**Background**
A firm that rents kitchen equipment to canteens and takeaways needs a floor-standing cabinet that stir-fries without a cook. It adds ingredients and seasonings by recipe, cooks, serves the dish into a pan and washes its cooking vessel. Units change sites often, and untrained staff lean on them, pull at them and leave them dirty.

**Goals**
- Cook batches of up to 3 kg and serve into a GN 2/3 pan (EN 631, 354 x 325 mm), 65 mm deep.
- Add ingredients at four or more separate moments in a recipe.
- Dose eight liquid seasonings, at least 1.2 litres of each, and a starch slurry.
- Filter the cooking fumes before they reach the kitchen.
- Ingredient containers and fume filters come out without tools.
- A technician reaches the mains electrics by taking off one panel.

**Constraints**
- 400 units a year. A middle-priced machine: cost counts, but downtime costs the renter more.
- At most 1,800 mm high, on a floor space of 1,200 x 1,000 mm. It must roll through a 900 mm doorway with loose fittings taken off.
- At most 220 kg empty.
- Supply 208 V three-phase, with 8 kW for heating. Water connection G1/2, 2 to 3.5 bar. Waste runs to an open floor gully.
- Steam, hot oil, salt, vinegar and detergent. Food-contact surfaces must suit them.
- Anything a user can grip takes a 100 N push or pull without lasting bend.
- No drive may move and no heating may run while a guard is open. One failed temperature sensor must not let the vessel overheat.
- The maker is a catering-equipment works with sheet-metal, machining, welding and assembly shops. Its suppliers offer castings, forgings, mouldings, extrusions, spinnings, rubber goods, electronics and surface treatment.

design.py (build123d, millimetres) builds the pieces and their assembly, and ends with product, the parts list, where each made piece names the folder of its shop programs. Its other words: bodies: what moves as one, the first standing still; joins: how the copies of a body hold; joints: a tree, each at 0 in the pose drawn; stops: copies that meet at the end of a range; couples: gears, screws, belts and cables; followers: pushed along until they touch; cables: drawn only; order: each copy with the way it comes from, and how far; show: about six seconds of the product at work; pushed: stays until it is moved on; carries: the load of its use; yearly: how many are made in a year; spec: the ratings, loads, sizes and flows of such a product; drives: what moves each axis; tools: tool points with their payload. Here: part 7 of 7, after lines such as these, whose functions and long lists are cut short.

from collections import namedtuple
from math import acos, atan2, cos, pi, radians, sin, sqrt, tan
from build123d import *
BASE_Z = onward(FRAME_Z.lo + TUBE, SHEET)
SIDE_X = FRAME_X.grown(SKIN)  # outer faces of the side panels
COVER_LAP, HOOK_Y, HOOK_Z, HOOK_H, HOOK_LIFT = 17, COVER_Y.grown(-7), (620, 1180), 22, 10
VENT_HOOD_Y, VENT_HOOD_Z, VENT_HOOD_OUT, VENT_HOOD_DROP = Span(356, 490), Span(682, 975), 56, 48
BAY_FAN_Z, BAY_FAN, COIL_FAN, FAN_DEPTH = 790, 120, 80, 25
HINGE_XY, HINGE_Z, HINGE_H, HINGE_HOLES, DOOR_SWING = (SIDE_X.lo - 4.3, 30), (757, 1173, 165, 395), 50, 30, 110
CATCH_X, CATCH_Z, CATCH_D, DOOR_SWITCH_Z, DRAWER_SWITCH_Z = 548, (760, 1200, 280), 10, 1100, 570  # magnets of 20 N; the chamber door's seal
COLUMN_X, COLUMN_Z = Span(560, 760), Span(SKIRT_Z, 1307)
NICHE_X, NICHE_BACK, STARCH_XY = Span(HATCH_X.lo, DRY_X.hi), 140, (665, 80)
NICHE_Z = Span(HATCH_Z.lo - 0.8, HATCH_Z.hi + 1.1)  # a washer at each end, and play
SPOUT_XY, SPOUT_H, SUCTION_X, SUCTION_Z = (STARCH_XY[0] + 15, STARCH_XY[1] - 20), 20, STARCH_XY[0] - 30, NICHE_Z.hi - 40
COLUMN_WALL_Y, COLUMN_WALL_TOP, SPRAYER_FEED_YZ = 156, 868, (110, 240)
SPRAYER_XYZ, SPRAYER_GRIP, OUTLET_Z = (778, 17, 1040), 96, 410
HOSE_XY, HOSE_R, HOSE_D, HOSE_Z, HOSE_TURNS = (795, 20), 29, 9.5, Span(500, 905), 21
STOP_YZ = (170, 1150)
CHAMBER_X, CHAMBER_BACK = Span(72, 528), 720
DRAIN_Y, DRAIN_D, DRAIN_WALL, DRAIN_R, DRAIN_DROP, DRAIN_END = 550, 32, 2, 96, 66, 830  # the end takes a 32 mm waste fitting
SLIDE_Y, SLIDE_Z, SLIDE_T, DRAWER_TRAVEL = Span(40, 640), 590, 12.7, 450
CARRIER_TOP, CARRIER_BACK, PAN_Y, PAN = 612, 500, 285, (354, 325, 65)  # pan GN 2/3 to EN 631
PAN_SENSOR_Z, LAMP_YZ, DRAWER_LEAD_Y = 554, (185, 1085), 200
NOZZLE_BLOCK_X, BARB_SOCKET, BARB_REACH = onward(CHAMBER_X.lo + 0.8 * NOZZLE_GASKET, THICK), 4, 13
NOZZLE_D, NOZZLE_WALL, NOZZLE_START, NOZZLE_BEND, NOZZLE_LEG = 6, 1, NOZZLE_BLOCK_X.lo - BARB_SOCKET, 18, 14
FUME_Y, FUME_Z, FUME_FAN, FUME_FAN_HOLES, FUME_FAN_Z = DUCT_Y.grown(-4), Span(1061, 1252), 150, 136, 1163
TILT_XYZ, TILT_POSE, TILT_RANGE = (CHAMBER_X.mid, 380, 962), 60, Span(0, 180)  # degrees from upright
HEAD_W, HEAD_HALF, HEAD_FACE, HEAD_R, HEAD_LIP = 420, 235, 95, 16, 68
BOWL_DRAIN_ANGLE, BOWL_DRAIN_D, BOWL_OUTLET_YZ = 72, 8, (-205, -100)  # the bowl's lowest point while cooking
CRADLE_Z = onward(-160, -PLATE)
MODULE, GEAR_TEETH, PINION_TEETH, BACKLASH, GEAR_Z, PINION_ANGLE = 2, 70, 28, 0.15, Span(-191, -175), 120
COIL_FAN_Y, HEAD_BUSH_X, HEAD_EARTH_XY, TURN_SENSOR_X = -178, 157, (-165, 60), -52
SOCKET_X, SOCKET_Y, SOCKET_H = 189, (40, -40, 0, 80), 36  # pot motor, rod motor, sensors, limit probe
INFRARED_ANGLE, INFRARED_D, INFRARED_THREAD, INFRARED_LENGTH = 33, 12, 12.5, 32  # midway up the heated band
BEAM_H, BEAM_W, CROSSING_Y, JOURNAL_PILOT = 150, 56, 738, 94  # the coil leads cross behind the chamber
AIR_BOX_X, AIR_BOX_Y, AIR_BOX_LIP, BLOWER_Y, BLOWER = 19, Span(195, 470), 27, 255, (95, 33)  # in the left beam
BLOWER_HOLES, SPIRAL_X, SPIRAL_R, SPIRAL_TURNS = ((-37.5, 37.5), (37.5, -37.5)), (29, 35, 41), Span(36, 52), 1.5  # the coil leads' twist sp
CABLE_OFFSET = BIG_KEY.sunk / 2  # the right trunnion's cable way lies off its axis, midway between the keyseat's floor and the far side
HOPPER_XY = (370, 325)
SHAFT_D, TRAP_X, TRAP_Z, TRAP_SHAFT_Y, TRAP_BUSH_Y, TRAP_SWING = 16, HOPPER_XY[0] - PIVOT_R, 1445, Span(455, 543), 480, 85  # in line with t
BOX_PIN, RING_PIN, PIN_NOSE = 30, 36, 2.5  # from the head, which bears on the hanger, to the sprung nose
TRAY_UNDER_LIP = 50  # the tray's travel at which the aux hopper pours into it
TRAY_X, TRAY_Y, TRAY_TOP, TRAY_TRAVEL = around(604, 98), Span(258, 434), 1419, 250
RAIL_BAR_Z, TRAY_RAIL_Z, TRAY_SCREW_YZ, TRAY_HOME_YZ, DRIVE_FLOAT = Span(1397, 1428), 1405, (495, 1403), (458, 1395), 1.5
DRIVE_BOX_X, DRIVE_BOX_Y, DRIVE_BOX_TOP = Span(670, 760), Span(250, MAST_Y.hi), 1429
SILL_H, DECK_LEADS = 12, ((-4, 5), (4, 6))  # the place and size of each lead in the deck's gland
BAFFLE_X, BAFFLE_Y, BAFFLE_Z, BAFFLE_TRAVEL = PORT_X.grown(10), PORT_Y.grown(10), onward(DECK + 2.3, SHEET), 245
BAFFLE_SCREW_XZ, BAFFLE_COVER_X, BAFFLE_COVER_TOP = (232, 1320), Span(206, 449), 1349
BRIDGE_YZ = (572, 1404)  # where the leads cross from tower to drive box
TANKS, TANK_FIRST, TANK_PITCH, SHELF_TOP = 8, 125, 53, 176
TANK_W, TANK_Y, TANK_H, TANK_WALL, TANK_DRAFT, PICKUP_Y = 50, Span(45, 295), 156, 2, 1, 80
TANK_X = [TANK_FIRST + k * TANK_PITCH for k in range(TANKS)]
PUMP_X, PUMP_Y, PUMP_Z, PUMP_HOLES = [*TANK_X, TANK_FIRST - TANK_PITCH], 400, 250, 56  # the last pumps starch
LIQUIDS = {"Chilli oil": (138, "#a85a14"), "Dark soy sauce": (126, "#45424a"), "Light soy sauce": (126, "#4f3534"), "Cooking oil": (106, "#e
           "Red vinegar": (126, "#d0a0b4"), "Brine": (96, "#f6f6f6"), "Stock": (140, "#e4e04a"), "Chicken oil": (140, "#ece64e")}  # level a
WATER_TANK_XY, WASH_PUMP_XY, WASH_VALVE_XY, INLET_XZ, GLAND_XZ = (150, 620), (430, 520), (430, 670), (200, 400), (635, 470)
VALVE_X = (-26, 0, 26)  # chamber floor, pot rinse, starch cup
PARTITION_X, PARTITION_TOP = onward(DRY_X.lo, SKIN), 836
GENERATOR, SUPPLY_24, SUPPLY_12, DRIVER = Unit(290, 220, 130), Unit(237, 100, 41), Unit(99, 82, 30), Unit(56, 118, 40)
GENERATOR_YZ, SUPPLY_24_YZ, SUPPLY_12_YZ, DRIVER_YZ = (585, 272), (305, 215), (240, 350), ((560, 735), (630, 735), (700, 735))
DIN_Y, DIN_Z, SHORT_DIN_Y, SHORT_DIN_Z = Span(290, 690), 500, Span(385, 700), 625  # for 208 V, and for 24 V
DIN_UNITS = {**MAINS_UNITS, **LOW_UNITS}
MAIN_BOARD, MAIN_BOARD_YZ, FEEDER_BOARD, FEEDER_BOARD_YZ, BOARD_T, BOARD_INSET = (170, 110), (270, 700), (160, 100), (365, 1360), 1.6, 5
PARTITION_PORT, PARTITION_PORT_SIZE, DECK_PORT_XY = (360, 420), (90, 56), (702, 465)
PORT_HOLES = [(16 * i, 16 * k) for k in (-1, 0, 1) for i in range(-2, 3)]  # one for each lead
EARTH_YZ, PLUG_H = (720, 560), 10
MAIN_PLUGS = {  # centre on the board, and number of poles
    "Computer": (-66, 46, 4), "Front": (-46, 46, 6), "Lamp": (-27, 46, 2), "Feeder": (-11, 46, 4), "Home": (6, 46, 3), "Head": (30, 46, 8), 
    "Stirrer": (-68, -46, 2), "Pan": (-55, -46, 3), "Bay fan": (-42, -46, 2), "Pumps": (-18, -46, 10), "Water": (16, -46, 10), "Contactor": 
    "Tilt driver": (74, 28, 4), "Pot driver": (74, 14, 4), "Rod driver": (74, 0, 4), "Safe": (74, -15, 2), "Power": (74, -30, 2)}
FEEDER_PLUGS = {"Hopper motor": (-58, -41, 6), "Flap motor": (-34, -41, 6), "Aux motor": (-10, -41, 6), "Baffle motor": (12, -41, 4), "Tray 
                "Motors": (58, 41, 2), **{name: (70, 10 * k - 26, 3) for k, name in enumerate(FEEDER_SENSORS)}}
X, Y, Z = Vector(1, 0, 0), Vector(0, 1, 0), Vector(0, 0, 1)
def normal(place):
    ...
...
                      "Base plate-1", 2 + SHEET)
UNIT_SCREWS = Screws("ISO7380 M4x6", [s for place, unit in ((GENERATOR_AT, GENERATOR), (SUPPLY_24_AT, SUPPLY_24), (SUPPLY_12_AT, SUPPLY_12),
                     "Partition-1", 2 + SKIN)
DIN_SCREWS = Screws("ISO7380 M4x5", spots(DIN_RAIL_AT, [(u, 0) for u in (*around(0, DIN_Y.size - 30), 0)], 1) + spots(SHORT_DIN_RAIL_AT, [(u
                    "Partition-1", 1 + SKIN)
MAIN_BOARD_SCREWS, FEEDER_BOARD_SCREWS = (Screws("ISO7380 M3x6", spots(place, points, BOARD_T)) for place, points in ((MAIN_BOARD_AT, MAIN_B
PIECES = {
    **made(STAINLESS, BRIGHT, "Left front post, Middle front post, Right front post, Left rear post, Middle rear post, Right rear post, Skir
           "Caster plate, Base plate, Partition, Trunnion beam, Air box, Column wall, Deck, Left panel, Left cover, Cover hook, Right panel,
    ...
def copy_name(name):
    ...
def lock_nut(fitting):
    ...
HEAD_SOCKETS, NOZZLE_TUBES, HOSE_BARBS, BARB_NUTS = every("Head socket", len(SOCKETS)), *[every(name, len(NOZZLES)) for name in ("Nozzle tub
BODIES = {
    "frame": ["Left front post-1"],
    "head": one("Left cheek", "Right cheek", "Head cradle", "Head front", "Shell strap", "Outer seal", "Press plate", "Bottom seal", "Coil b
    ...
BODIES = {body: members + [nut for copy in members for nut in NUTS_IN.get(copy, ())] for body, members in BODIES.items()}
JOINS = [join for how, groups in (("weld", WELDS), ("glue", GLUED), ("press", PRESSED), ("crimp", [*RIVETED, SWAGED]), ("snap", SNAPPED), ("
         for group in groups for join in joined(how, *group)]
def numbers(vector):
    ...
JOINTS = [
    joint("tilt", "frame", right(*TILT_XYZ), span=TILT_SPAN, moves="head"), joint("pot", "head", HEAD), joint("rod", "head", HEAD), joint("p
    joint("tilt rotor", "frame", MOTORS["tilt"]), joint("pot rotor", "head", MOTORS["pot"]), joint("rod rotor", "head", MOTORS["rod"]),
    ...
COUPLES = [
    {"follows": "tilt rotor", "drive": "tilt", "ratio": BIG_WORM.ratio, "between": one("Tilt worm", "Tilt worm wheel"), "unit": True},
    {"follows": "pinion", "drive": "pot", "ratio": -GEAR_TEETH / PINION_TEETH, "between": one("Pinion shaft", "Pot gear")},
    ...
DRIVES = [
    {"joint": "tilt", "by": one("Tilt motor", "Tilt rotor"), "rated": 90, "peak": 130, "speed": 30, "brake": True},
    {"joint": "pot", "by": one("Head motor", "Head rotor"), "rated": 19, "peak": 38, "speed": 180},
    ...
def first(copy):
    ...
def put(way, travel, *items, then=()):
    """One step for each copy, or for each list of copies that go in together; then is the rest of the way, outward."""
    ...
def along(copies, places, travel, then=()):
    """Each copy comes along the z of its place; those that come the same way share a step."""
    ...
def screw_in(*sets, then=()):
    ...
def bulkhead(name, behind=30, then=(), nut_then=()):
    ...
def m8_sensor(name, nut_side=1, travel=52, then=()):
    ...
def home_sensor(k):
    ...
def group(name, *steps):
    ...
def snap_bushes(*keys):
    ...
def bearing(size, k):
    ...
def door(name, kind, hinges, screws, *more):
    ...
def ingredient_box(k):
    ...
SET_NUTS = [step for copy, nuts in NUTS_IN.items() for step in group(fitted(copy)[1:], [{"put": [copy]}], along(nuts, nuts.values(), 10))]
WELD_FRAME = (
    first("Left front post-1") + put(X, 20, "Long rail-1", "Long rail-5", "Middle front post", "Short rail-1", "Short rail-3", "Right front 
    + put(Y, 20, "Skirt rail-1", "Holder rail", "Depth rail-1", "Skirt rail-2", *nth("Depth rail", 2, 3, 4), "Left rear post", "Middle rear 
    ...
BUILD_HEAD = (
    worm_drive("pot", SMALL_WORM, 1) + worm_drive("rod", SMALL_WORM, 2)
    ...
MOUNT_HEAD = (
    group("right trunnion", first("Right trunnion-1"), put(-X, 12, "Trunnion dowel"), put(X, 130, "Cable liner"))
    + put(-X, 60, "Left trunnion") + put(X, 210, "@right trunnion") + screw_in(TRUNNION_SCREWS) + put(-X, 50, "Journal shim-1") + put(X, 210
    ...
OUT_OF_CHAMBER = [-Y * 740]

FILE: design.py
FIT_CHAMBER = (
    put(-X, 100, "Carbon filter", "Grease filter", then=[-Z * 120, *OUT_OF_CHAMBER]) + put(Z, 120, "Drain strainer", then=OUT_OF_CHAMBER)
    + bulkhead("Wash nozzle-1", then=[Z * 100, *OUT_OF_CHAMBER]) + put(-Z, 30, "Fill spout") + put(Z, 28, lock_nut("Fill spout-1"), then=[Y * 50, X * 100]) + bulkhead("Chamber lamp-1")
    + group("nozzle head", first("Nozzle block-1"), put(X, 12, NOZZLE_TUBES), put(-X, 14, HOSE_BARBS, BARB_NUTS)) + put(X, 22, "Nozzle gasket", "@nozzle head", then=[-Z * 160, *OUT_OF_CHAMBER])
    + screw_in(NOZZLE_SCREWS, then=[-Z * 160, *OUT_OF_CHAMBER]) + put(normal(RINSE_AT * RINSE_TIP), 15, "Rinse nozzle", then=[-Z * 60, *OUT_OF_CHAMBER]) + put(-X, 70, "Rinse union") + bulkhead("Deck gland-1", nut_then=[-Z * 40, X * 120])
    + put(Y, 52, "Drawer switch", "Lock nut M12-2", then=[Y * 60, -Z * 166, -X * 600]) + bulkhead("Pan sensor-1", 32, nut_then=[-Z * 150, -X * 600]) + bulkhead("Sprayer outlet-1")
    + along(every("Grommet", len(GROMMETS))[1:], GROMMETS[1:], 8) + put(X, 8, "Port trim") + snap_bushes("Drive box wall-1", "Mast-1", *every("Trunnion beam", 2))
)
FIT_FLUIDS = (
    put(Y, 10, "Fume fan") + screw_in(FUME_FAN_SCREWS)
    + put(Z, 10, "Wash pump", "Wash valves", "Water tank", then=[Z * 20, Y * 330]) + screw_in(WATER_SCREWS, then=[Z * 205, -Y * 800])
    + put(-Y, 70, every("Seasoning pump", len(PUMPS))) + screw_in(PUMP_SCREWS)
    + [step for k, name in enumerate(LIQUIDS, 1) for step in group(f"lid {k}", first(f"Tank lid-{k}"), put(-Z, 25, f"Pickup tube-{k}"))
       + group(f"tank {k}", first(f"Tank-{k}"), put(Z, TANK_H, name, f"@lid {k}")) + put(-Y, 300, f"@tank {k}")] + put(Z, 15, every("Quick coupling", TANKS), then=[-Y * 100])
    + put(-Y, 150, "Starch stirrer") + screw_in(STARCH_SCREWS) + put(Z, 8, "Starch cup", then=[-Y * 150])
)
FIT_ELECTRICS = (
    put(X, 190, one("Induction generator", "Motor supply", "Computer supply", "Tilt driver", "Top-hat rail", "Short top-hat rail", "Main board") + every("Head driver", 2))
    + screw_in(UNIT_SCREWS, DIN_SCREWS, MAIN_BOARD_SCREWS) + put(X, 190, [*map(copy_name, DIN_UNITS)], "Earth lug", "Earth nut")
    + put(Y, 52, "Door switch", "Lock nut M12") + put(-Y, 10, every("Catch magnet", len(CATCHES)))
    + put(normal(SCREEN_AT), 35, "Touch computer", "Touch glass") + screw_in(SCREEN_SCREWS) + put(-Y, 25, "Readout") + bulkhead("Power button-1", 45, nut_then=[Y * 150, X * 80])
)
BUILD_FEEDER = (
    group("baffle", first("Baffle-1"), put(-X, 10, "Baffle guide-1"), put(X, 10, "Baffle guide-2")) + put(Z, 10, "@baffle") + screw_in(GUIDE_BOLTS)
    + group("baffle mount", first("Baffle mount-1"), put(-Y, 10, "Sensor ear"), home_sensor(3)) + put(Z, 10, "@baffle mount") + screw_in(BAFFLE_MOUNT_SCREWS, BAFFLE_STOP)
    + put(Y, 310, one("Stepper", "Lead screw", "Lead nut")) + screw_in(STEPPER_SCREWS[0], LEAD_NUT_SCREWS[0])
    + group("tower", first("Tower-1"), put(-Y, 10, "Deflector", "Hopper arm"), put(Z, 60, "Tower cap"), put(Y, 110, "Tower stiffener"), screw_in(STIFFENER_SCREWS), snap_bushes("Tower-1, side", "Tower-1, face"))
    + put(Z, 70, "@tower") + screw_in(FOOT_SCREWS) + put(-Y, 10, "Rail bar") + screw_in(RAIL_BAR_SCREWS) + put(-Y, 10, one("Tray rail", "Tray block")) + screw_in(TRAY_RAIL_SCREWS) + home_sensor(4)
    + group("tray flap", first("Tray flap-1"), put(-Z, 10, "Flap rod"), put(Z, 10, "Tray pad", then=[-X * 60]))
    + group("tray", first("Tray wall-1"), put(Y, 10, "Tray left", "Tray right", "Tray wall-2", "Tray brace", "Tray carriage"), put(-Z, 20, "@tray flap"), screw_in(FLAP_PIVOTS))
    + put(Z, 14, "@tray", then=[-Y * 320]) + screw_in(CARRIAGE_SCREWS) + put(X, 310, ["Stepper-2", "Lead screw-2", "Lead nut-2"]) + screw_in(STEPPER_SCREWS[1], LEAD_NUT_SCREWS[1])
    + put(X, 90, "Feeder board") + screw_in(FEEDER_BOARD_SCREWS) + put(Y, 20, ["Gear motor-2", "Gear motor shaft-2"]) + screw_in(GEARMOTOR_SCREWS[1]) + home_sensor(1)
    + group("release arm", first("Flap shaft-1"), put(-X, 10, "Release arm"), put(-Y, 10, "Release fork"), put(X, 10, every("Fork jaw", 2)))
    + group("floor", first("Feeder floor-1"), put(Z, 10, every("Floor gusset", 2), "Release stop"), put(-Y, 10, "Flap lug", "Polymer bush-1"), put(-Y, 70, "@release arm"), put(Y, 20, "Shaft flag-1"))
    + put(-Y, 20, "@floor") + screw_in(FLOOR_SCREWS, HOME_FLAG_SCREWS[0]) + screw_in(SHAFT_SCREWS[1], then=[Z * 60, -Y * 300]) + m8_sensor("Box sensor-1", -1)
    + group("neck", first("Hopper neck-1"), put(Z, 12, bearing(6002, 1)), put(-Z, 22, "Bearing spacer", bearing(6002, 2))) + put(-Z, 10, "@neck") + screw_in(NECK_SCREWS, then=[-Z * 40, -Y * 200]) + put(Z, 65, "Hopper spindle")
    + group("hopper motor", first("Motor plate-1"), put(Z, 20, one("Gear motor", "Gear motor shaft")), screw_in(GEARMOTOR_SCREWS[0]))
    + put(Z, 50, every("Motor spacer", 4), "@hopper motor") + screw_in(MOTOR_PLATE_SCREWS) + screw_in(SHAFT_SCREWS[0], then=[Y * 130, Z * 60]) + m8_sensor("Index sensor-1")
    + group("rack", first("Rack disc-1"), put(-Z, 10, *every("Rack hanger", 2)), screw_in(HANGER_SCREWS), put(-X, 10, "Rack ledge-1"), put(X, 10, "Rack ledge-2"))
    + put(-Z, 15, "Disc shim", "@rack", "End washer-4", then=[-Y * 330]) + screw_in(DISC_SCREW, then=[-Y * 200])
    + ingredient_box(1) + put(-Y, 320, "@box 1") + along(every("Box pin", 4) + every("Ring pin", 2), BOX_PINS + RING_PINS, RING_PIN + 8)
    + group("rack frame", first("Rack frame-1"), put(-Y, 10, every("Rack grip", 2)), put(Y, 10, every("Rack stop", 2))) + put(-Y, 50, "@rack frame") + screw_in(GATE_SCREWS)
    + put(-Y, 10, "Polymer bush-2") + put(Y, 20, ["Gear motor-3", "Gear motor shaft-3"]) + screw_in(GEARMOTOR_SCREWS[2]) + home_sensor(2)
    + group("aux cradle", first("Aux cradle-1"), put(Y, 10, "Aux shaft")) + put(-X, 60, "Shaft flag-2") + put(-Y, 120, "@aux cradle") + screw_in(SHAFT_SCREWS[2], HOME_FLAG_SCREWS[1])
    + group("aux hopper", first("Aux hopper-1"), put(-Z, 10, every("Aux magnet", 4))) + put(Z, 20, "@aux hopper") + put(Y, 130, "Mast cover") + screw_in(MAST_SCREWS)
    + group("hood", first("Hood-1"), put(-X, 10, "Hood left"), put(X, 10, "Hood right")) + put(Z, 115, "@hood") + screw_in(HOOD_SCREWS)
    + put(Y, 60, "Tower back") + screw_in(TOWER_BACK_SCREWS) + put(Y, 140, "Baffle cover") + screw_in(BAFFLE_COVER_SCREWS) + put(Z, 140, "Drive box") + screw_in(DRIVE_BOX_SCREWS)
)
CLOSE_UP = (
    group("drawer", first("Pan carrier-1"), put(-Y, 30, "Drawer lining", "Drawer front"), put(Y, 10, "Drip lip-2", "Drawer bottom seal", "Drawer tag", every("Drawer side seal", 2)), put(-Y, 15, "Drawer pull"),
          put(-X, 10, one("Slide runner", "Slide track")), put(X, 10, ["Slide runner-2", "Slide track-2"]),
          screw_in(CARRIER_SLIDE_SCREWS), put(Z, 70, "Food pan"))
    + put(-Y, 660, "@drawer") + screw_in(WALL_SLIDE_SCREWS)
    + put(-Z, 28, "Left panel", then=[-X * 40]) + screw_in(LEFT_SCREWS)
    + group("left cover", first("Left cover-1"), put(X, 10, every("Cover hook", 4)), put(-X, 15, "Vent hood", nth("Side pull", 1, 2), "Grommet"), put(X, 10, "Bay fan"), screw_in(BAY_FAN_SCREWS))
    + put(-Z, HOOK_LIFT, "@left cover", then=[-X * 60])
    + group("rear side", first("Rear panel-1"), bulkhead("Water inlet valve-1", 65), bulkhead("Cable gland-1"), put(-Y, 10, "Fan seal"), put(Y, 10, every("Louvre", len(LOUVRES)))) + put(Y, 80, "@rear side") + screw_in(WRAP_SCREWS, REAR_SCREWS)
    + group("right side", first("Right panel-1"), bulkhead("Stop button-1", 48)) + put(-Z, 28, "@right side", then=[X * 60]) + screw_in(RIGHT_SCREWS, RIGHT_REAR_SCREWS) + put(X, 15, nth("Side pull", 3, 4))
    + door("chamber door", "Chamber", (1, 2), DOOR_HINGE_SCREWS, put(Y, 30, "Drip lip-1", "Glazing frame", "Door top seal", every("Door side seal", 2), "Door tag"), put(-Z, 10, "Door bottom seal"), put(Z, 30, "Door pull"))
    + door("seasoning door", "Seasoning", (3, 4), LOW_HINGE_SCREWS) + put(-Y, 40, "@chamber door", "@seasoning door") + screw_in(POST_HINGE_SCREWS)
    + group("holder", first("Box holder-1"), put(Z, 10, every("Holder rim", 4))) + put(-X, 10, "@holder") + screw_in(HOLDER_SCREWS, HOLDER_FOOT_SCREWS) + ingredient_box(2) + put(Z, 20, "@box 2") + put(X, 40, "Sprayer")
)
HANG_HATCH = (
    group("hatch", first("Hatch-1"), put(Y, 20, "Hatch gasket", "Hatch pane", "Hatch magnet"), put(-Y, 15, "Hatch pull")) + put(-Y, 20, "@hatch", every("Pivot washer", 2)) + screw_in(HATCH_PIVOTS, then=[-X * 25, Y * 110, X * 100])
)
ORDER = SET_NUTS + WELD_FRAME + FIT_CHAMBER + BUILD_HEAD + MOUNT_HEAD + FIT_FLUIDS + FIT_ELECTRICS + HANG_HATCH + BUILD_FEEDER + CLOSE_UP


# ================================================================ product: cables and hoses
def in_head(*points):
    return [("head", (HEAD * Pos(*point)).position) for point in points]


def cable(d, *points, finish="black rubber"):
    """Runs straight from corner to corner, and rounds each at four diameters where there is room."""
    bodies, at = zip(*[point if point[0] == "head" else ("frame", Vector(*point)) for point in points])
    legs = [b - a for a, b in zip(at, at[1:])]
    turns = [0] + [4 * d * tan(radians(a.get_angle(b)) / 2) for a, b in zip(legs, legs[1:])] + [0]
    share = [min(1, 0.98 * leg.length / (a + b + 1e-6)) for leg, a, b in zip(legs, turns, turns[1:])]
    cuts = [turn * min(share[max(k - 1, 0):k + 1]) for k, turn in enumerate(turns)]
    through = []
    for k, leg in enumerate(legs):
        way = leg.normalized()
        if k == 0 or cuts[k] > 0.5:
            through.append([bodies[k], numbers(at[k] + way * cuts[k]), numbers(way)])
        through.append([bodies[k + 1], numbers(at[k + 1] - way * cuts[k + 1]), numbers(way)])
    return {"d": d, "finish": finish, "through": through}


def hose(d, *points):
    return cable(d, *points, finish="white plastic")


def plug(name, lane, z=None, along=0):
    """From a board's plug out to a lane, and up or down the lane to a height."""
    board, (u, v, _) = (MAIN_BOARD_AT, MAIN_PLUGS[name]) if name in MAIN_PLUGS else (FEEDER_BOARD_AT, FEEDER_PLUGS[name])
    top = (board * Pos(u + along, v, BOARD_T + PLUG_H)).position
    return [tuple(top), (lane, top.Y, top.Z)] + ([(lane, top.Y, z)] if z else [])


def patch(d, name, lane, end, *rest):
    """A lead from a plug to a point that faces the lane."""
    return cable(d, *plug(name, lane, end[2]), (lane, *end[1:]), end, *rest)


def din(name, side, y=0):
    """A terminal on top of (1) or under (-1) a unit on a rail, and the corner beyond it."""
    return [tuple((DIN_SEATS[name] * Pos(y, side * z, 35)).position) for z in (42, 72)]


def din_face(name, side, y, lane):
    """A terminal in a unit's face, and the corner before it."""
    point = (DIN_SEATS[name] * Pos(y, side * 32, 46)).position
    return [tuple(point), (lane, point.Y, point.Z)]


def bridge(d, a, b, lane):
    """From one unit's face terminal to another's."""
    return cable(d, *din_face(*a, lane), *din_face(*b, lane)[::-1])


def driver(k, y, z):
    return PARTITION_X.hi + DRIVER.d, DRIVER_YZ[k][0] + y, DRIVER_YZ[k][1] + z


def supply(unit, yz, z):
    return PARTITION_X.hi + unit.d - 14, yz[0] + unit.w / 2 - 8, yz[1] + z


def link(d, a, b, lane):
    return cable(d, a, (lane, *a[1:]), (lane, a[1], b[2]), (lane, *b[1:]), b)


def through_right(k, start):
    """Hangs in a loop, so that its twist spreads over a metre, and runs along the right trunnion to its socket in the head."""
    d, lane, (v, w) = (6, 735 + 7 * k, polar(3.5, 30 + 120 * k)) if k < 3 else (2.5, 728, polar(5.4, 90))
    low, v = 560 - 10 * k, v - CABLE_OFFSET
    corner, mouth = ((HEAD * Pos(x - TILT_XYZ[0], v, w)).position for x in (lane, TILT_XYZ[0] + HEAD_W / 2 + TILT_KEY_MID))
    return cable(d, start, (lane, *start[1:]), (lane, start[1], low), (lane, corner.Y, low), tuple(corner), tuple(mouth),
                 *in_head((SOCKET_X + 3 * k, v, w), (SOCKET_X, SOCKET_Y[k], -80), (SOCKET_X, SOCKET_Y[k], CRADLE_Z.hi + SOCKET_H)))


def from_socket(d, k, u, v, *rest):
    return cable(d, *in_head((SOCKET_X + u, SOCKET_Y[k] + v, CRADLE_Z.hi - 18), (SOCKET_X + u, SOCKET_Y[k] + v, rest[0][2]), *rest))


def through_left(d, k, start, *rest, finish):
    """Across behind the chamber, along the left beam, round a flat spiral that winds and unwinds with the tilt, and in along the left trunnion."""
    x, lane, (y, z), steps = SPIRAL_X[k], start[-1][0], polar(4.5, 90 + 120 * k), round(8 * SPIRAL_TURNS)
    y, z, top, centre = CROSSING_Y + y, TILT_XYZ[2] + z, TILT_XYZ[2] + SPIRAL_R.hi, Vector(x, *TILT_XYZ[1:])
    radial = lambda r, angle: Vector(0, *polar(r, angle))
    run = cable(d, *start, (lane, y, start[-1][2] + 60), (lane, y, z), (x, y, z), (x, 640, z), (x, 540, top), (x, TILT_XYZ[1], top), finish=finish)
    run["through"] += [["frame", numbers(centre + radial(SPIRAL_R.hi - SPIRAL_R.size * n / steps, 90 + 45 * n)), numbers(radial(1, 180 + 45 * n))] for n in range(1, steps + 1)]
    inward, bend = centre + radial(SPIRAL_R.lo / 2, 270) + radial(SPIRAL_R.lo / 2, 30), SPIRAL_X[-1] + 17 - x
    turn = inward + radial(bend, 120) + X * bend
    _, v, w = (HEAD.inverse() * Pos(turn)).position
    run["through"] += [["frame", numbers(inward), numbers(radial(1, 120))], ["frame", numbers(turn), numbers(X)]]
    run["through"] += cable(d, *in_head((-HEAD_W / 2 - 15, v, w), (-187 - 6 * k, v, w), (-187 - 6 * k, v, rest[0]), *rest[1:]))["through"]
    return run


def feeder_lead(d, name, k, x, *rest):
    """From the feeder board through the mast; k is its place in the bundle."""
    (y, z), lane = polar(6.5 * (k > 0), 45 * k), DRIVE_BOX_X.lo + 43 + 4.7 * k
    start, y, z = plug(name, lane), BRIDGE_YZ[0] + y, BRIDGE_YZ[1] + z
    return cable(d, *start, (lane, y, start[1][2]), (lane, y, z), (x, y, z), (x, y, rest[0][2]), *rest)


def through_deck(k, *heights):
    return [(DECK_PORT_XY[0], DECK_PORT_XY[1] + DECK_LEADS[k][0], z) for z in heights]


def sensor_tail(place):
    """The corner behind an M8 sensor, and its end."""
    return [tuple((place * Pos(0, 0, -z)).position) for z in (72, 50)]


def wet_side(d, name, along, hole, x, *rest):
    """From a plug of the main board through its hole in the entry plate, and on to x."""
    lane, (y, z) = 606 + 4 * hole, map(sum, zip(PARTITION_PORT, PORT_HOLES[hole]))
    start = plug(name, lane, z, along)
    return cable(d, *start[:3 if y > start[0][1] + 20 else 2], (lane, y, z), (x, y, z), (x, rest[0][1], z), *rest)

def sprayer_hose():
    pitch, count = HOSE_Z.size / HOSE_TURNS, 6 * HOSE_TURNS
    turns = [["frame", numbers(Vector(*HOSE_XY, HOSE_Z.lo + pitch * k / 6) + Vector(*polar(HOSE_R, 150 + 60 * k))),
              numbers(Vector(*polar(HOSE_R, 240 + 60 * k), pitch / 2 / pi).normalized())] for k in range(count + 1)]
    ends = [["frame", numbers(point), [0, 0, 1]] for point in ((OUTLET_AT * Pos(0, 26, 19)).position, (SPRAYER_AT * Pos(0, 0, -SPRAYER_GRIP)).position)]
    return {"d": HOSE_D, "finish": "black rubber", "through": [ends[0], *turns[1:-2], ends[1]]}


GENERATOR_TOP, HEAD_MOTOR_W, EARTH_GREEN = GENERATOR_YZ[1] + GENERATOR.h / 2, REDUCER_Z.mid, "#7ab648 plastic"
POWER = [
    cable(14, (GLAND_XZ[0], REAR_FACE + 60, GLAND_XZ[1]), (GLAND_XZ[0], 750, GLAND_XZ[1]), (610, 705, GLAND_XZ[1]), (610, 680, GLAND_XZ[1])),
    cable(4.5, *din("Mains terminal", 1, 18), (607, EARTH_YZ[0], DIN_Z + 72), (PARTITION_X.hi + 2.3, EARTH_YZ[0], EARTH_YZ[1] + 7), finish=EARTH_GREEN),
    through_left(4.5, 2, [(PARTITION_X.hi + 2.3, EARTH_YZ[0] + 6, EARTH_YZ[1] - 3), (600, 750, 540), (716, 750, 540)],
                 CRADLE_Z.hi + 40, (-190, HEAD_EARTH_XY[1], CRADLE_Z.hi + 6), (HEAD_EARTH_XY[0] - 6, HEAD_EARTH_XY[1], CRADLE_Z.hi + 2.3), finish=EARTH_GREEN),
    cable(9, *din("Mains terminal", 1), *din("Leakage breaker", 1)[::-1]), cable(9, *din("Leakage breaker", -1, 20), *din("Fuse holder", -1, 12)[::-1]),
    cable(6, *din("Leakage breaker", -1, -15), *din("Surge protector", -1)[::-1]), bridge(9, ("Fuse holder", 1, 18), ("Safety contactor", -1, -15), 690),
    cable(9, *din("Safety contactor", 1, -8), *din("Contactor", 1, 8)[::-1]),
    cable(9, *din("Contactor", -1, 17)[:1], (PARTITION_X.hi + 35, DIN_UNITS["Contactor"][0] + 17, GENERATOR_TOP)),
    cable(6, *din_face("Fuse holder", -1, -18, 660), *din_face("Control fuses", -1, 13, 660)[::-1]), cable(6, *din("Control fuses", 1, 5), *din("Fan relay", 1)[::-1]),
    cable(6, *din_face("Fan relay", 1, 0, 700), (700, DIN_UNITS["Fan relay"][0], 575), (660, 765, 575), (660, 765, FUME_FAN_Z - FUME_FAN / 2)),
    cable(6, *din_face("Control fuses", 1, 13, 684), (684, *supply(SUPPLY_24, SUPPLY_24_YZ, -25)[1:]), supply(SUPPLY_24, SUPPLY_24_YZ, -25)),
    link(6, supply(SUPPLY_24, SUPPLY_24_YZ, -38), supply(SUPPLY_12, SUPPLY_12_YZ, -25), 625),
    cable(5, supply(SUPPLY_12, SUPPLY_12_YZ, 20), (675, *supply(SUPPLY_12, SUPPLY_12_YZ, 20)[1:]), (675, 281.5, 1110), (675, 2.4, 1110)),
    cable(10, supply(SUPPLY_24, SUPPLY_24_YZ, 30), (670, *supply(SUPPLY_24, SUPPLY_24_YZ, 30)[1:]), *din_face("Branch fuses", -1, 0.5, 670)[::-1]),
    cable(6, *plug("Power", 644, SHORT_DIN_Z - 32), *din_face("Branch fuses", -1, -17, 644)[::-1]),
    cable(6, *din("Branch fuses", 1, 8), *din("Safety relay", 1, -6)[::-1]),
    cable(6, *plug("Safe", 655), (655, 410, 685), *din_face("Safety relay", 1, -15, 655)[::-1]),
    bridge(9, ("Branch fuses", 1, 0), ("Drive contactor-1", -1, 0), 690), bridge(9, ("Drive contactor-1", 1, 0), ("Drive contactor-2", -1, 0), 680),
    *[cable(7, *din_face("Drive contactor-2", 1, 15 * k - 15, 660 + 9 * k), (660 + 9 * k, *driver(k, 0, -52)[1:]), driver(k, 0, -52)) for k in range(3)],
    bridge(5, ("Safety relay", 1, 0), ("Drive contactor-1", 1, -15), 702), bridge(5, ("Drive contactor-1", -1, 15), ("Drive contactor-2", -1, -15), 656),  # coils and mirror contacts
    cable(5, *din("Safety relay", 1, 12), *din("Pot limiter", 1, -6)[::-1]), bridge(5, ("Pot limiter", -1, -12), ("Safety contactor", 1, 15), 676),
    bridge(4, ("Safety contactor", 1, 0), ("Contactor", 1, -15), 656),
    *[through_left(5.5, k, [(682 + 16 * k, 715, GENERATOR_TOP), (682 + 16 * k, 715, 480)], -30 - 8 * k, (-175, y, -47), (-167, y, -64), finish="orange plastic") for k, y in enumerate((33, -33))],
]
MOTION = [
    *[cable(4, *plug(name, 625), (625, 385, plug(name, 625)[1][2]), (625, driver(k, -20, 0)[1], plug(name, 625)[1][2]), (*driver(k, -20, 0)[:2], plug(name, 625)[1][2]))
      for k, name in enumerate(("Tilt driver", "Pot driver", "Rod driver"))],
    *[cable(d, driver(0, 20, z), (x, *driver(0, 20, z)[1:]), (x, 443, driver(0, 20, z)[2]), (x, 443, 753)) for d, x, z in ((8, 648, -30), (5, 672, -15))],
    through_right(0, driver(1, 20, 45)), through_right(1, driver(2, 20, 35)), through_right(2, plug("Head", 0)[0]), through_right(3, din_face("Pot limiter", -1, 12, 0)[0]),
    from_socket(6, 0, 0, 0, (SOCKET_X, 115, HEAD_MOTOR_W), (101, 115, HEAD_MOTOR_W)), from_socket(6, 1, 0, 0, (150, -40, HEAD_MOTOR_W)),
    from_socket(3, 2, 3, 3, (SOCKET_X + 3, -45, -266), (TURN_SENSOR_X, -45, -266), (TURN_SENSOR_X, 0, -266), (TURN_SENSOR_X, 0, GEAR_Z.lo - 51.5)),
    from_socket(3, 2, -3, 3, (HEAD_BUSH_X, 3, -192), (HEAD_BUSH_X, 3, -150), tuple((INFRARED_SEAT * Pos(0, 0, -INFRARED_LENGTH)).position)),
    from_socket(3, 2, -3, -3, (HEAD_BUSH_X, -5, -192), (HEAD_BUSH_X, -5, -148), (166, -29, -125), (150.5, -29, -91)),  # thermistor and cut-out
    from_socket(3, 2, 3, -3, (170, -25, -194), (150, -165, -194), (150, -165, -148), (COIL_FAN / 2, COIL_FAN_Y, -148)),
    from_socket(2.5, 3, 0, 0, (130, 175, -192), (0, 175, -180), *[tuple((PROBE_SEAT * Pos(0, 0, -INFRARED_LENGTH - z)).position) for z in (20, 0)]),
]
CONTROL = [
    cable(4, *plug("Computer", 640, 1130), (640, 4.7, 1130)),
    cable(4, *plug("Front", 628, 942, -4), (628, 22, 942)), cable(4, *plug("Front", 712, 944, 4), (712, 42, 944)),
    cable(4, *din_face("Safety relay", -1, 15, 722), (722, 240, 620), (722, 240, STOP_YZ[1]), (685, 240, STOP_YZ[1]), (685, *STOP_YZ), (SIDE_X.hi - 45, *STOP_YZ)),
    cable(4.5, *din_face("Safety relay", -1, 0, 712), (712, 248, 612), (655, 248, 700), (655, 248, DOOR_SWITCH_Z), (CATCH_X + 1.5, 248, DOOR_SWITCH_Z), sensor_tail(DOOR_SWITCH_AT)[1]),
    cable(4.5, *din_face("Safety relay", -1, -15, 704), (704, DRAWER_LEAD_Y, DRAWER_SWITCH_Z), *[(x, y, DRAWER_SWITCH_Z) for x, y in ((545, DRAWER_LEAD_Y), (545, 165), (562, 135), (562, 115))], *sensor_tail(DRAWER_SWITCH_AT)),
    patch(3, "Lamp", 618, (CHAMBER_X.hi + 12, *LAMP_YZ)), patch(4, "Pan", 668, (CHAMBER_X.hi + 28, PAN_Y, PAN_SENSOR_Z)),
    cable(4, *plug("Home", 606, 842), (606, TILT_XYZ[1], 842), (TILT_SENSOR_AT.position.X, TILT_XYZ[1], 842), sensor_tail(TILT_SENSOR_AT)[1]),
    cable(3, *plug("Stirrer", STARCH_XY[0], NICHE_Z.lo + 16), (STARCH_XY[0], STARCH_XY[1] + 55, NICHE_Z.lo + 16)),
    patch(3, "Contactor", 652, din_face("Contactor", -1, 0, 0)[0]), patch(3, "Fan relay", 666, din_face("Fan relay", -1, 0, 0)[0]),
    cable(4, *plug("Generator", 692, 340), (692, GENERATOR_YZ[0] - GENERATOR.w / 2, 340)),
    *[wet_side(3, "Pumps", 2.5 * k - 10, hole, x, (x, PUMP_Y + 76, PUMP_Z), (x, PUMP_Y + 62, PUMP_Z)) for k, (hole, x) in enumerate(zip((0, 1, 2, 6, 7, 3, 4, 8, 9), sorted(PUMP_X)))],
    wet_side(4, "Water", -8, 5, 112, (112, 620, 335)), wet_side(4, "Water", -3, 12, 160, (160, 760, INLET_XZ[1]), (INLET_XZ[0] - 10, 760, INLET_XZ[1])),
    wet_side(4, "Water", 2, 13, 456, (456, 676, 213)), wet_side(4, "Water", 7, 14, 505, (505, 520, 212)),
    wet_side(3, "Bay fan", 0, 11, 15, (15, VENT_HOOD_Y.mid, BAY_FAN_Z - BAY_FAN / 2)),
    wet_side(3, "Blower", 0, 10, 7, (7, *tuple(BLOWER_BUSH_AT.position)[1:]), (34, *tuple(BLOWER_BUSH_AT.position)[1:]), (34, BLOWER_Y + 25, TILT_XYZ[2] - 41)),
]
FEEDER = [
    cable(5, *plug("Feeder", DECK_PORT_XY[0], 1100), *through_deck(0, 1100, 1350), (740, 440, 1350), *plug("Supply", 735)[::-1]),
    cable(6, *din_face("Safety relay", 1, 15, 720), (720, 500, 720), (720, 500, 1120), *through_deck(1, 1200, 1366), (735, 423, 1366), *plug("Motors", 735)[::-1]),
    feeder_lead(4.5, "Baffle motor", 0, 328, (328, 740, BAFFLE_SCREW_XZ[1]), (BAFFLE_SCREW_XZ[0] + 21, 740, BAFFLE_SCREW_XZ[1])),
    feeder_lead(4.5, "Aux motor", 1, 648, (610, 565, 1620), (610, 565, 1596)), feeder_lead(4.5, "Flap motor", 2, 300, (TRAP_X + 4, 565, 1585), (TRAP_X + 4, 565, TRAP_Z + 111)),
    feeder_lead(4.5, "Hopper motor", 3, 430, (430, 600, 1640), (366, 600, 1680), (366, 600, 1718), (366, 490, 1718), (366, 460, 1733), (366, 436, 1733)),
    feeder_lead(3, "Index", 4, 442, (442, 600, 1650), (374, 600, 1690), (374, 600, 1722), (374, 490, 1722), (HOPPER_XY[0], 455, 1722), (HOPPER_XY[0], 455, 1712)),
    *[feeder_lead(3, name, k, x, (x, *tail[0][1:]), *tail) for name, k, x, tail in (
        ("Box", 5, 412, sensor_tail(BOX_SENSOR_AT)), ("Flap home", 6, 400, sensor_tail(HOME_SENSORS[0][0])))],
    feeder_lead(3, "Aux home", 7, 635, (635, 604, 1440), *sensor_tail(HOME_SENSORS[1][0])),
    feeder_lead(3, "Baffle home", 8, 318, (318, *sensor_tail(HOME_SENSORS[2][0])[1][1:]), sensor_tail(HOME_SENSORS[2][0])[1]),
    cable(3, *plug("Tray home", 722), (722, *TRAY_HOME_YZ), sensor_tail(HOME_SENSORS[3][0])[1]),
    cable(4.5, *plug("Tray motor", 724), (724, 425, 1335), (724, TRAY_SCREW_YZ[0], 1335), (708, TRAY_SCREW_YZ[0], 1360), (708, TRAY_SCREW_YZ[0], TRAY_SCREW_YZ[1] - 21)),
]
PUMP_PORT_Y, PUMP_PORT_Z, VALVE_PORTS = PUMP_Y - 14, PUMP_Z + 33, [(WASH_VALVE_XY[0] + x, WASH_VALVE_XY[1] - 13, BASE_Z.hi + 44) for x in VALVE_X]
SPOUT_Z = NICHE_Z.hi + SPOUT_H


def seasoning_line(x, nozzle, z):
    """From a pump up the left bay, past the beam, to its nozzle tube."""
    y, top = nozzle.position.Y, nozzle.position.Z
    return hose(6, (x + 10, PUMP_PORT_Y, PUMP_PORT_Z), (x + 10, PUMP_PORT_Y, z), (x + 10, 335, z), (8.5, 335, z), (8.5, y, z), (8.5, y, 1060), (37, y, 1130), (37, y, top), (NOZZLE_START - BARB_REACH, y, top))


def water_line(k, z, *rest):
    """All water stays on the wet side of partition and column wall."""
    port = VALVE_PORTS[k]
    return hose(8, port, (*port[:2], z), *rest)


HOSES = [
    *[hose(6, (x, PICKUP_Y, SHELF_TOP + TANK_H + 30), (x, PICKUP_Y, 386), (x - 10, PUMP_PORT_Y, 386), (x - 10, PUMP_PORT_Y, PUMP_PORT_Z)) for x in TANK_X],
    hose(6, (SUCTION_X, STARCH_XY[1], NICHE_Z.lo + 29), (SUCTION_X, STARCH_XY[1], SUCTION_Z), (538, STARCH_XY[1], SUCTION_Z), (538, STARCH_XY[1], 396), (538, 310, 396), (PUMP_X[-1] - 10, 310, 396),
         (PUMP_X[-1] - 10, PUMP_PORT_Y, 396), (PUMP_X[-1] - 10, PUMP_PORT_Y, PUMP_PORT_Z)),
    *[seasoning_line(x, nozzle, 366 - 7 * k) for k, (x, nozzle) in enumerate(zip(PUMP_X, NOZZLES))],
    hose(10, (INLET_XZ[0], REAR_FACE - 62, INLET_XZ[1]), (INLET_XZ[0], 650, INLET_XZ[1]), (INLET_XZ[0], 650, 337)),
    hose(10, (254, 560, 168), (290, 560, 168), (290, 560, 270), (365, 520, 270), (365, 520, 231)),
    hose(10, (390, 520, 231), (390, 520, 262), (326, 670, 262), (326, 670, 158), (361, 670, 158)),
    water_line(0, 385, (VALVE_PORTS[0][0], 560, 385), tuple((WASH_AT * Pos(0, 0, -80)).position), tuple((WASH_AT * Pos(0, 0, -26)).position)),
    water_line(1, 375, (VALVE_PORTS[1][0], 500, 375), (24, 500, 375), (24, 90, 375), (24, 90, 780), (8.5, 90, 850), (8.5, 90, 1060), *[tuple((RINSE_UNION_AT * Pos(0, -down_by, -9)).position) for down_by in (90, 26)]),
    water_line(2, 225, (548, VALVE_PORTS[2][1], 225), (548, 122, 225), (548, 122, SPOUT_Z), (SPOUT_XY[0], 122, SPOUT_Z), (SPOUT_XY[0], SPOUT_XY[1] + 6, SPOUT_Z)),
    hose(8, (INLET_XZ[0] + 10, 748, INLET_XZ[1]), (545, 748, INLET_XZ[1]), (545, 748, SPRAYER_FEED_YZ[1]), (528, 600, SPRAYER_FEED_YZ[1]), (528, *SPRAYER_FEED_YZ), (690, *SPRAYER_FEED_YZ),
         (690, SPRAYER_FEED_YZ[0], OUTLET_Z), (690, SPRAYER_XYZ[1], OUTLET_Z), (COLUMN_X.hi - 24, SPRAYER_XYZ[1], OUTLET_Z)),
    hose(8, *in_head(*[tuple((BOWL_DRAIN_SEAT * Pos(0, 0, -z)).position) for z in (16, 42)], (-60, -214, -75), (-140, *BOWL_OUTLET_YZ), (26 - HEAD_W / 2, *BOWL_OUTLET_YZ))),  # drains the barrier's bowl
    sprayer_hose(),
]
CABLES = POWER + MOTION + CONTROL + FEEDER + HOSES


product = {
    "name": "Automatic stir-fry cabinet",
    "yearly": 400,
    "pieces": PIECES,
    "bodies": BODIES,
    "joins": JOINS,
    "joints": JOINTS,
    "stops": [
        *[{"joint": name, "at": DOOR_SWING, "between": [f"Hinge door leaf-{k}", f"Hinge post leaf-{k}"]} for name, k in (("chamber door", 1), ("seasoning door", 3))],
        *[{"joint": "drawer", "at": at, "between": one("Slide runner", "Slide track")} for at in (0, DRAWER_TRAVEL)],
        *[{"joint": "tray", "at": at, "between": one("Tray block", "Tray rail")} for at in (0, TRAY_TRAVEL)],
        {"joint": "release flap", "at": 0, "between": one("Release arm", "Release stop")},
        {"joint": "baffle", "at": 0, "between": ["Baffle-1", *BAFFLE_STOP.names]}, {"joint": "baffle", "at": BAFFLE_TRAVEL, "between": one("Lead nut", "Stepper")},
    ],
    "couples": COUPLES,
    "followers": [{"joint": "tray flap", "between": one("Tray flap", "Cam bar"), "toward": 1},
                  *[{"joint": f"box flap {k}", "between": [f"Box flap-{k}", *every("Fork jaw", 2)], "pushed": True} for k in range(1, 5)]],
    "drives": DRIVES,
    "tools": [{"on": "Pot-1", "at": numbers(HEAD.position), "payload_kg": 3}],
    # Rails. 208 V three-phase, 25 A: gland, terminal, leakage breaker (with the surge protector), 32 A fuses, safety contactor, contactor, then generator (8 kW).
    # The 6 A control fuses, ahead of both contactors, feed the two supplies and, through the fan relay, the fume fan (0.6 A). Frame and head each have an earth stud and a 6 mm2 wire.
    # 24 V, 31 A, from the motor supply, through the branch fuses: tilt driver (7.5 A) and pot and rod drivers (15 A each), each through one pole of both drive contactors; main board (7.5 A), and the feeder's motors (10 A).
    # The most at one time is 27 A: pot and rod at their peaks of 10 A, tilt 4 A, boards 3 A. Resettable fuses on the main board guard each thin lead. 5 V, 1 A, is made on each board. 12 V, 3 A: the computer.
    # Stop button and the coded switches of door and drawer, two channels each, go to the safety relay. Its first contact feeds the first drive contactor's coil, and through the pot limiter the safety contactor's;
    # its second the second drive contactor's. These coil leads stay in the cabinet. The mirror contacts of all four contactors lie in its feedback loop, so that one that sticks bars the next start.
    # Its third contact closes the main board's plug Safe, which feeds pumps, wash valves and, through a diode, the coil's cut-out and the thermometer's limit contact, the contactor's coil.
    # Its fourth feeds the feeder board's plug Motors. Controllers, the drivers' logic (which keeps the counts), sensors, fans and the sprayer's inlet valve stay on; without power the tilt motor's brake holds.
    # The pot probe reaches the pot limiter by the fourth socket and a lead of its own, past board and thermometer.
    # Tilt motor (4 A), its encoder and brake: tilt driver. Pot and rod motors (5 A) with their Hall sensors: head drivers, through the right trunnion to the head's sockets.
    # Coil: generator, through the left trunnion, with the earth wire alone. Thermometer, turn sensor, thermistor, cut-out and coil fan: third socket, and the main board's plug Head.
    # Main board, each on the plug of its name: drivers, generator, tilt home and pan sensors, lamp, bay fan, blower, fan relay, stirrer, nine pumps, water system, front, the feeder board's logic.
    # Feeder board: three gear motors (1.5 A) with encoders, two steppers (1.2 A), index and box sensors, and a home sensor each for release arm, aux hopper, baffle and tray.
    "cables": CABLES,
    "order": ORDER,
    "show": [
        {"move": {"tilt": -45, "baffle": BAFFLE_TRAVEL, "main hopper": 90}, "seconds": 1.2},  # a flap's tab stands in the fork at 0, 90, 180 and 270
        {"move": {"release flap": 70, "tray": TRAY_UNDER_LIP}, "seconds": 0.6},
        {"move": {"release flap": 0, "aux hopper": 135}, "seconds": 0.7},
        {"move": {"tray": TRAY_TRAVEL, "aux hopper": 0}, "seconds": 0.7},
        {"move": {"tray": 0}, "seconds": 0.4},
        {"move": {"tilt": 0, "baffle": 0}, "seconds": 0.6},
        {"move": {"pot": 360, "rod": -720}, "seconds": 1.3, "steady": True},
        {"move": {"tilt": 85}, "seconds": 0.9},
        {"move": {"tilt": 0}, "seconds": 0.7},
        {"move": {"drawer": 300}, "seconds": 0.6},  # all drives are off while it is open
    ],
    "carries": [{"on": ["Pot-1"], "newtons": 30}, {"on": ["Food pan-1"], "newtons": 30}],
    "spec": {
        "grams": 220000, "size": [None, None, 1800], "volts": 208, "watts": 8000, "mates": [["Water inlet valve-1", "G1/2"]],
        "flows": [
            {"of": "water", "bar": 0, "bore": 25, "in": numbers((SUMP_AT * Pos(0, 0, -5)).position), "out": numbers((SUMP_AT * Pos(0, DRAIN_END - DRAIN_Y - 2, -DRAIN_DROP - DRAIN_R)).position)},
            {"of": "water", "bar": 4, "bore": 5, "in": numbers((RINSE_AT * Pos(2, 0, 0)).position), "out": numbers((RINSE_AT * RINSE_TIP * Pos(0, 0, -2)).position)},
            {"of": "oil", "bar": 1, "bore": 3, "in": numbers((NOZZLES[0] * Pos(2, 0, 0)).position), "out": numbers((NOZZLES[0] * Pos(CHAMBER_X.mid - NOZZLE_START, 0, 2 - NOZZLE_BEND - NOZZLE_LEG)).position)},
        ],
    },
}
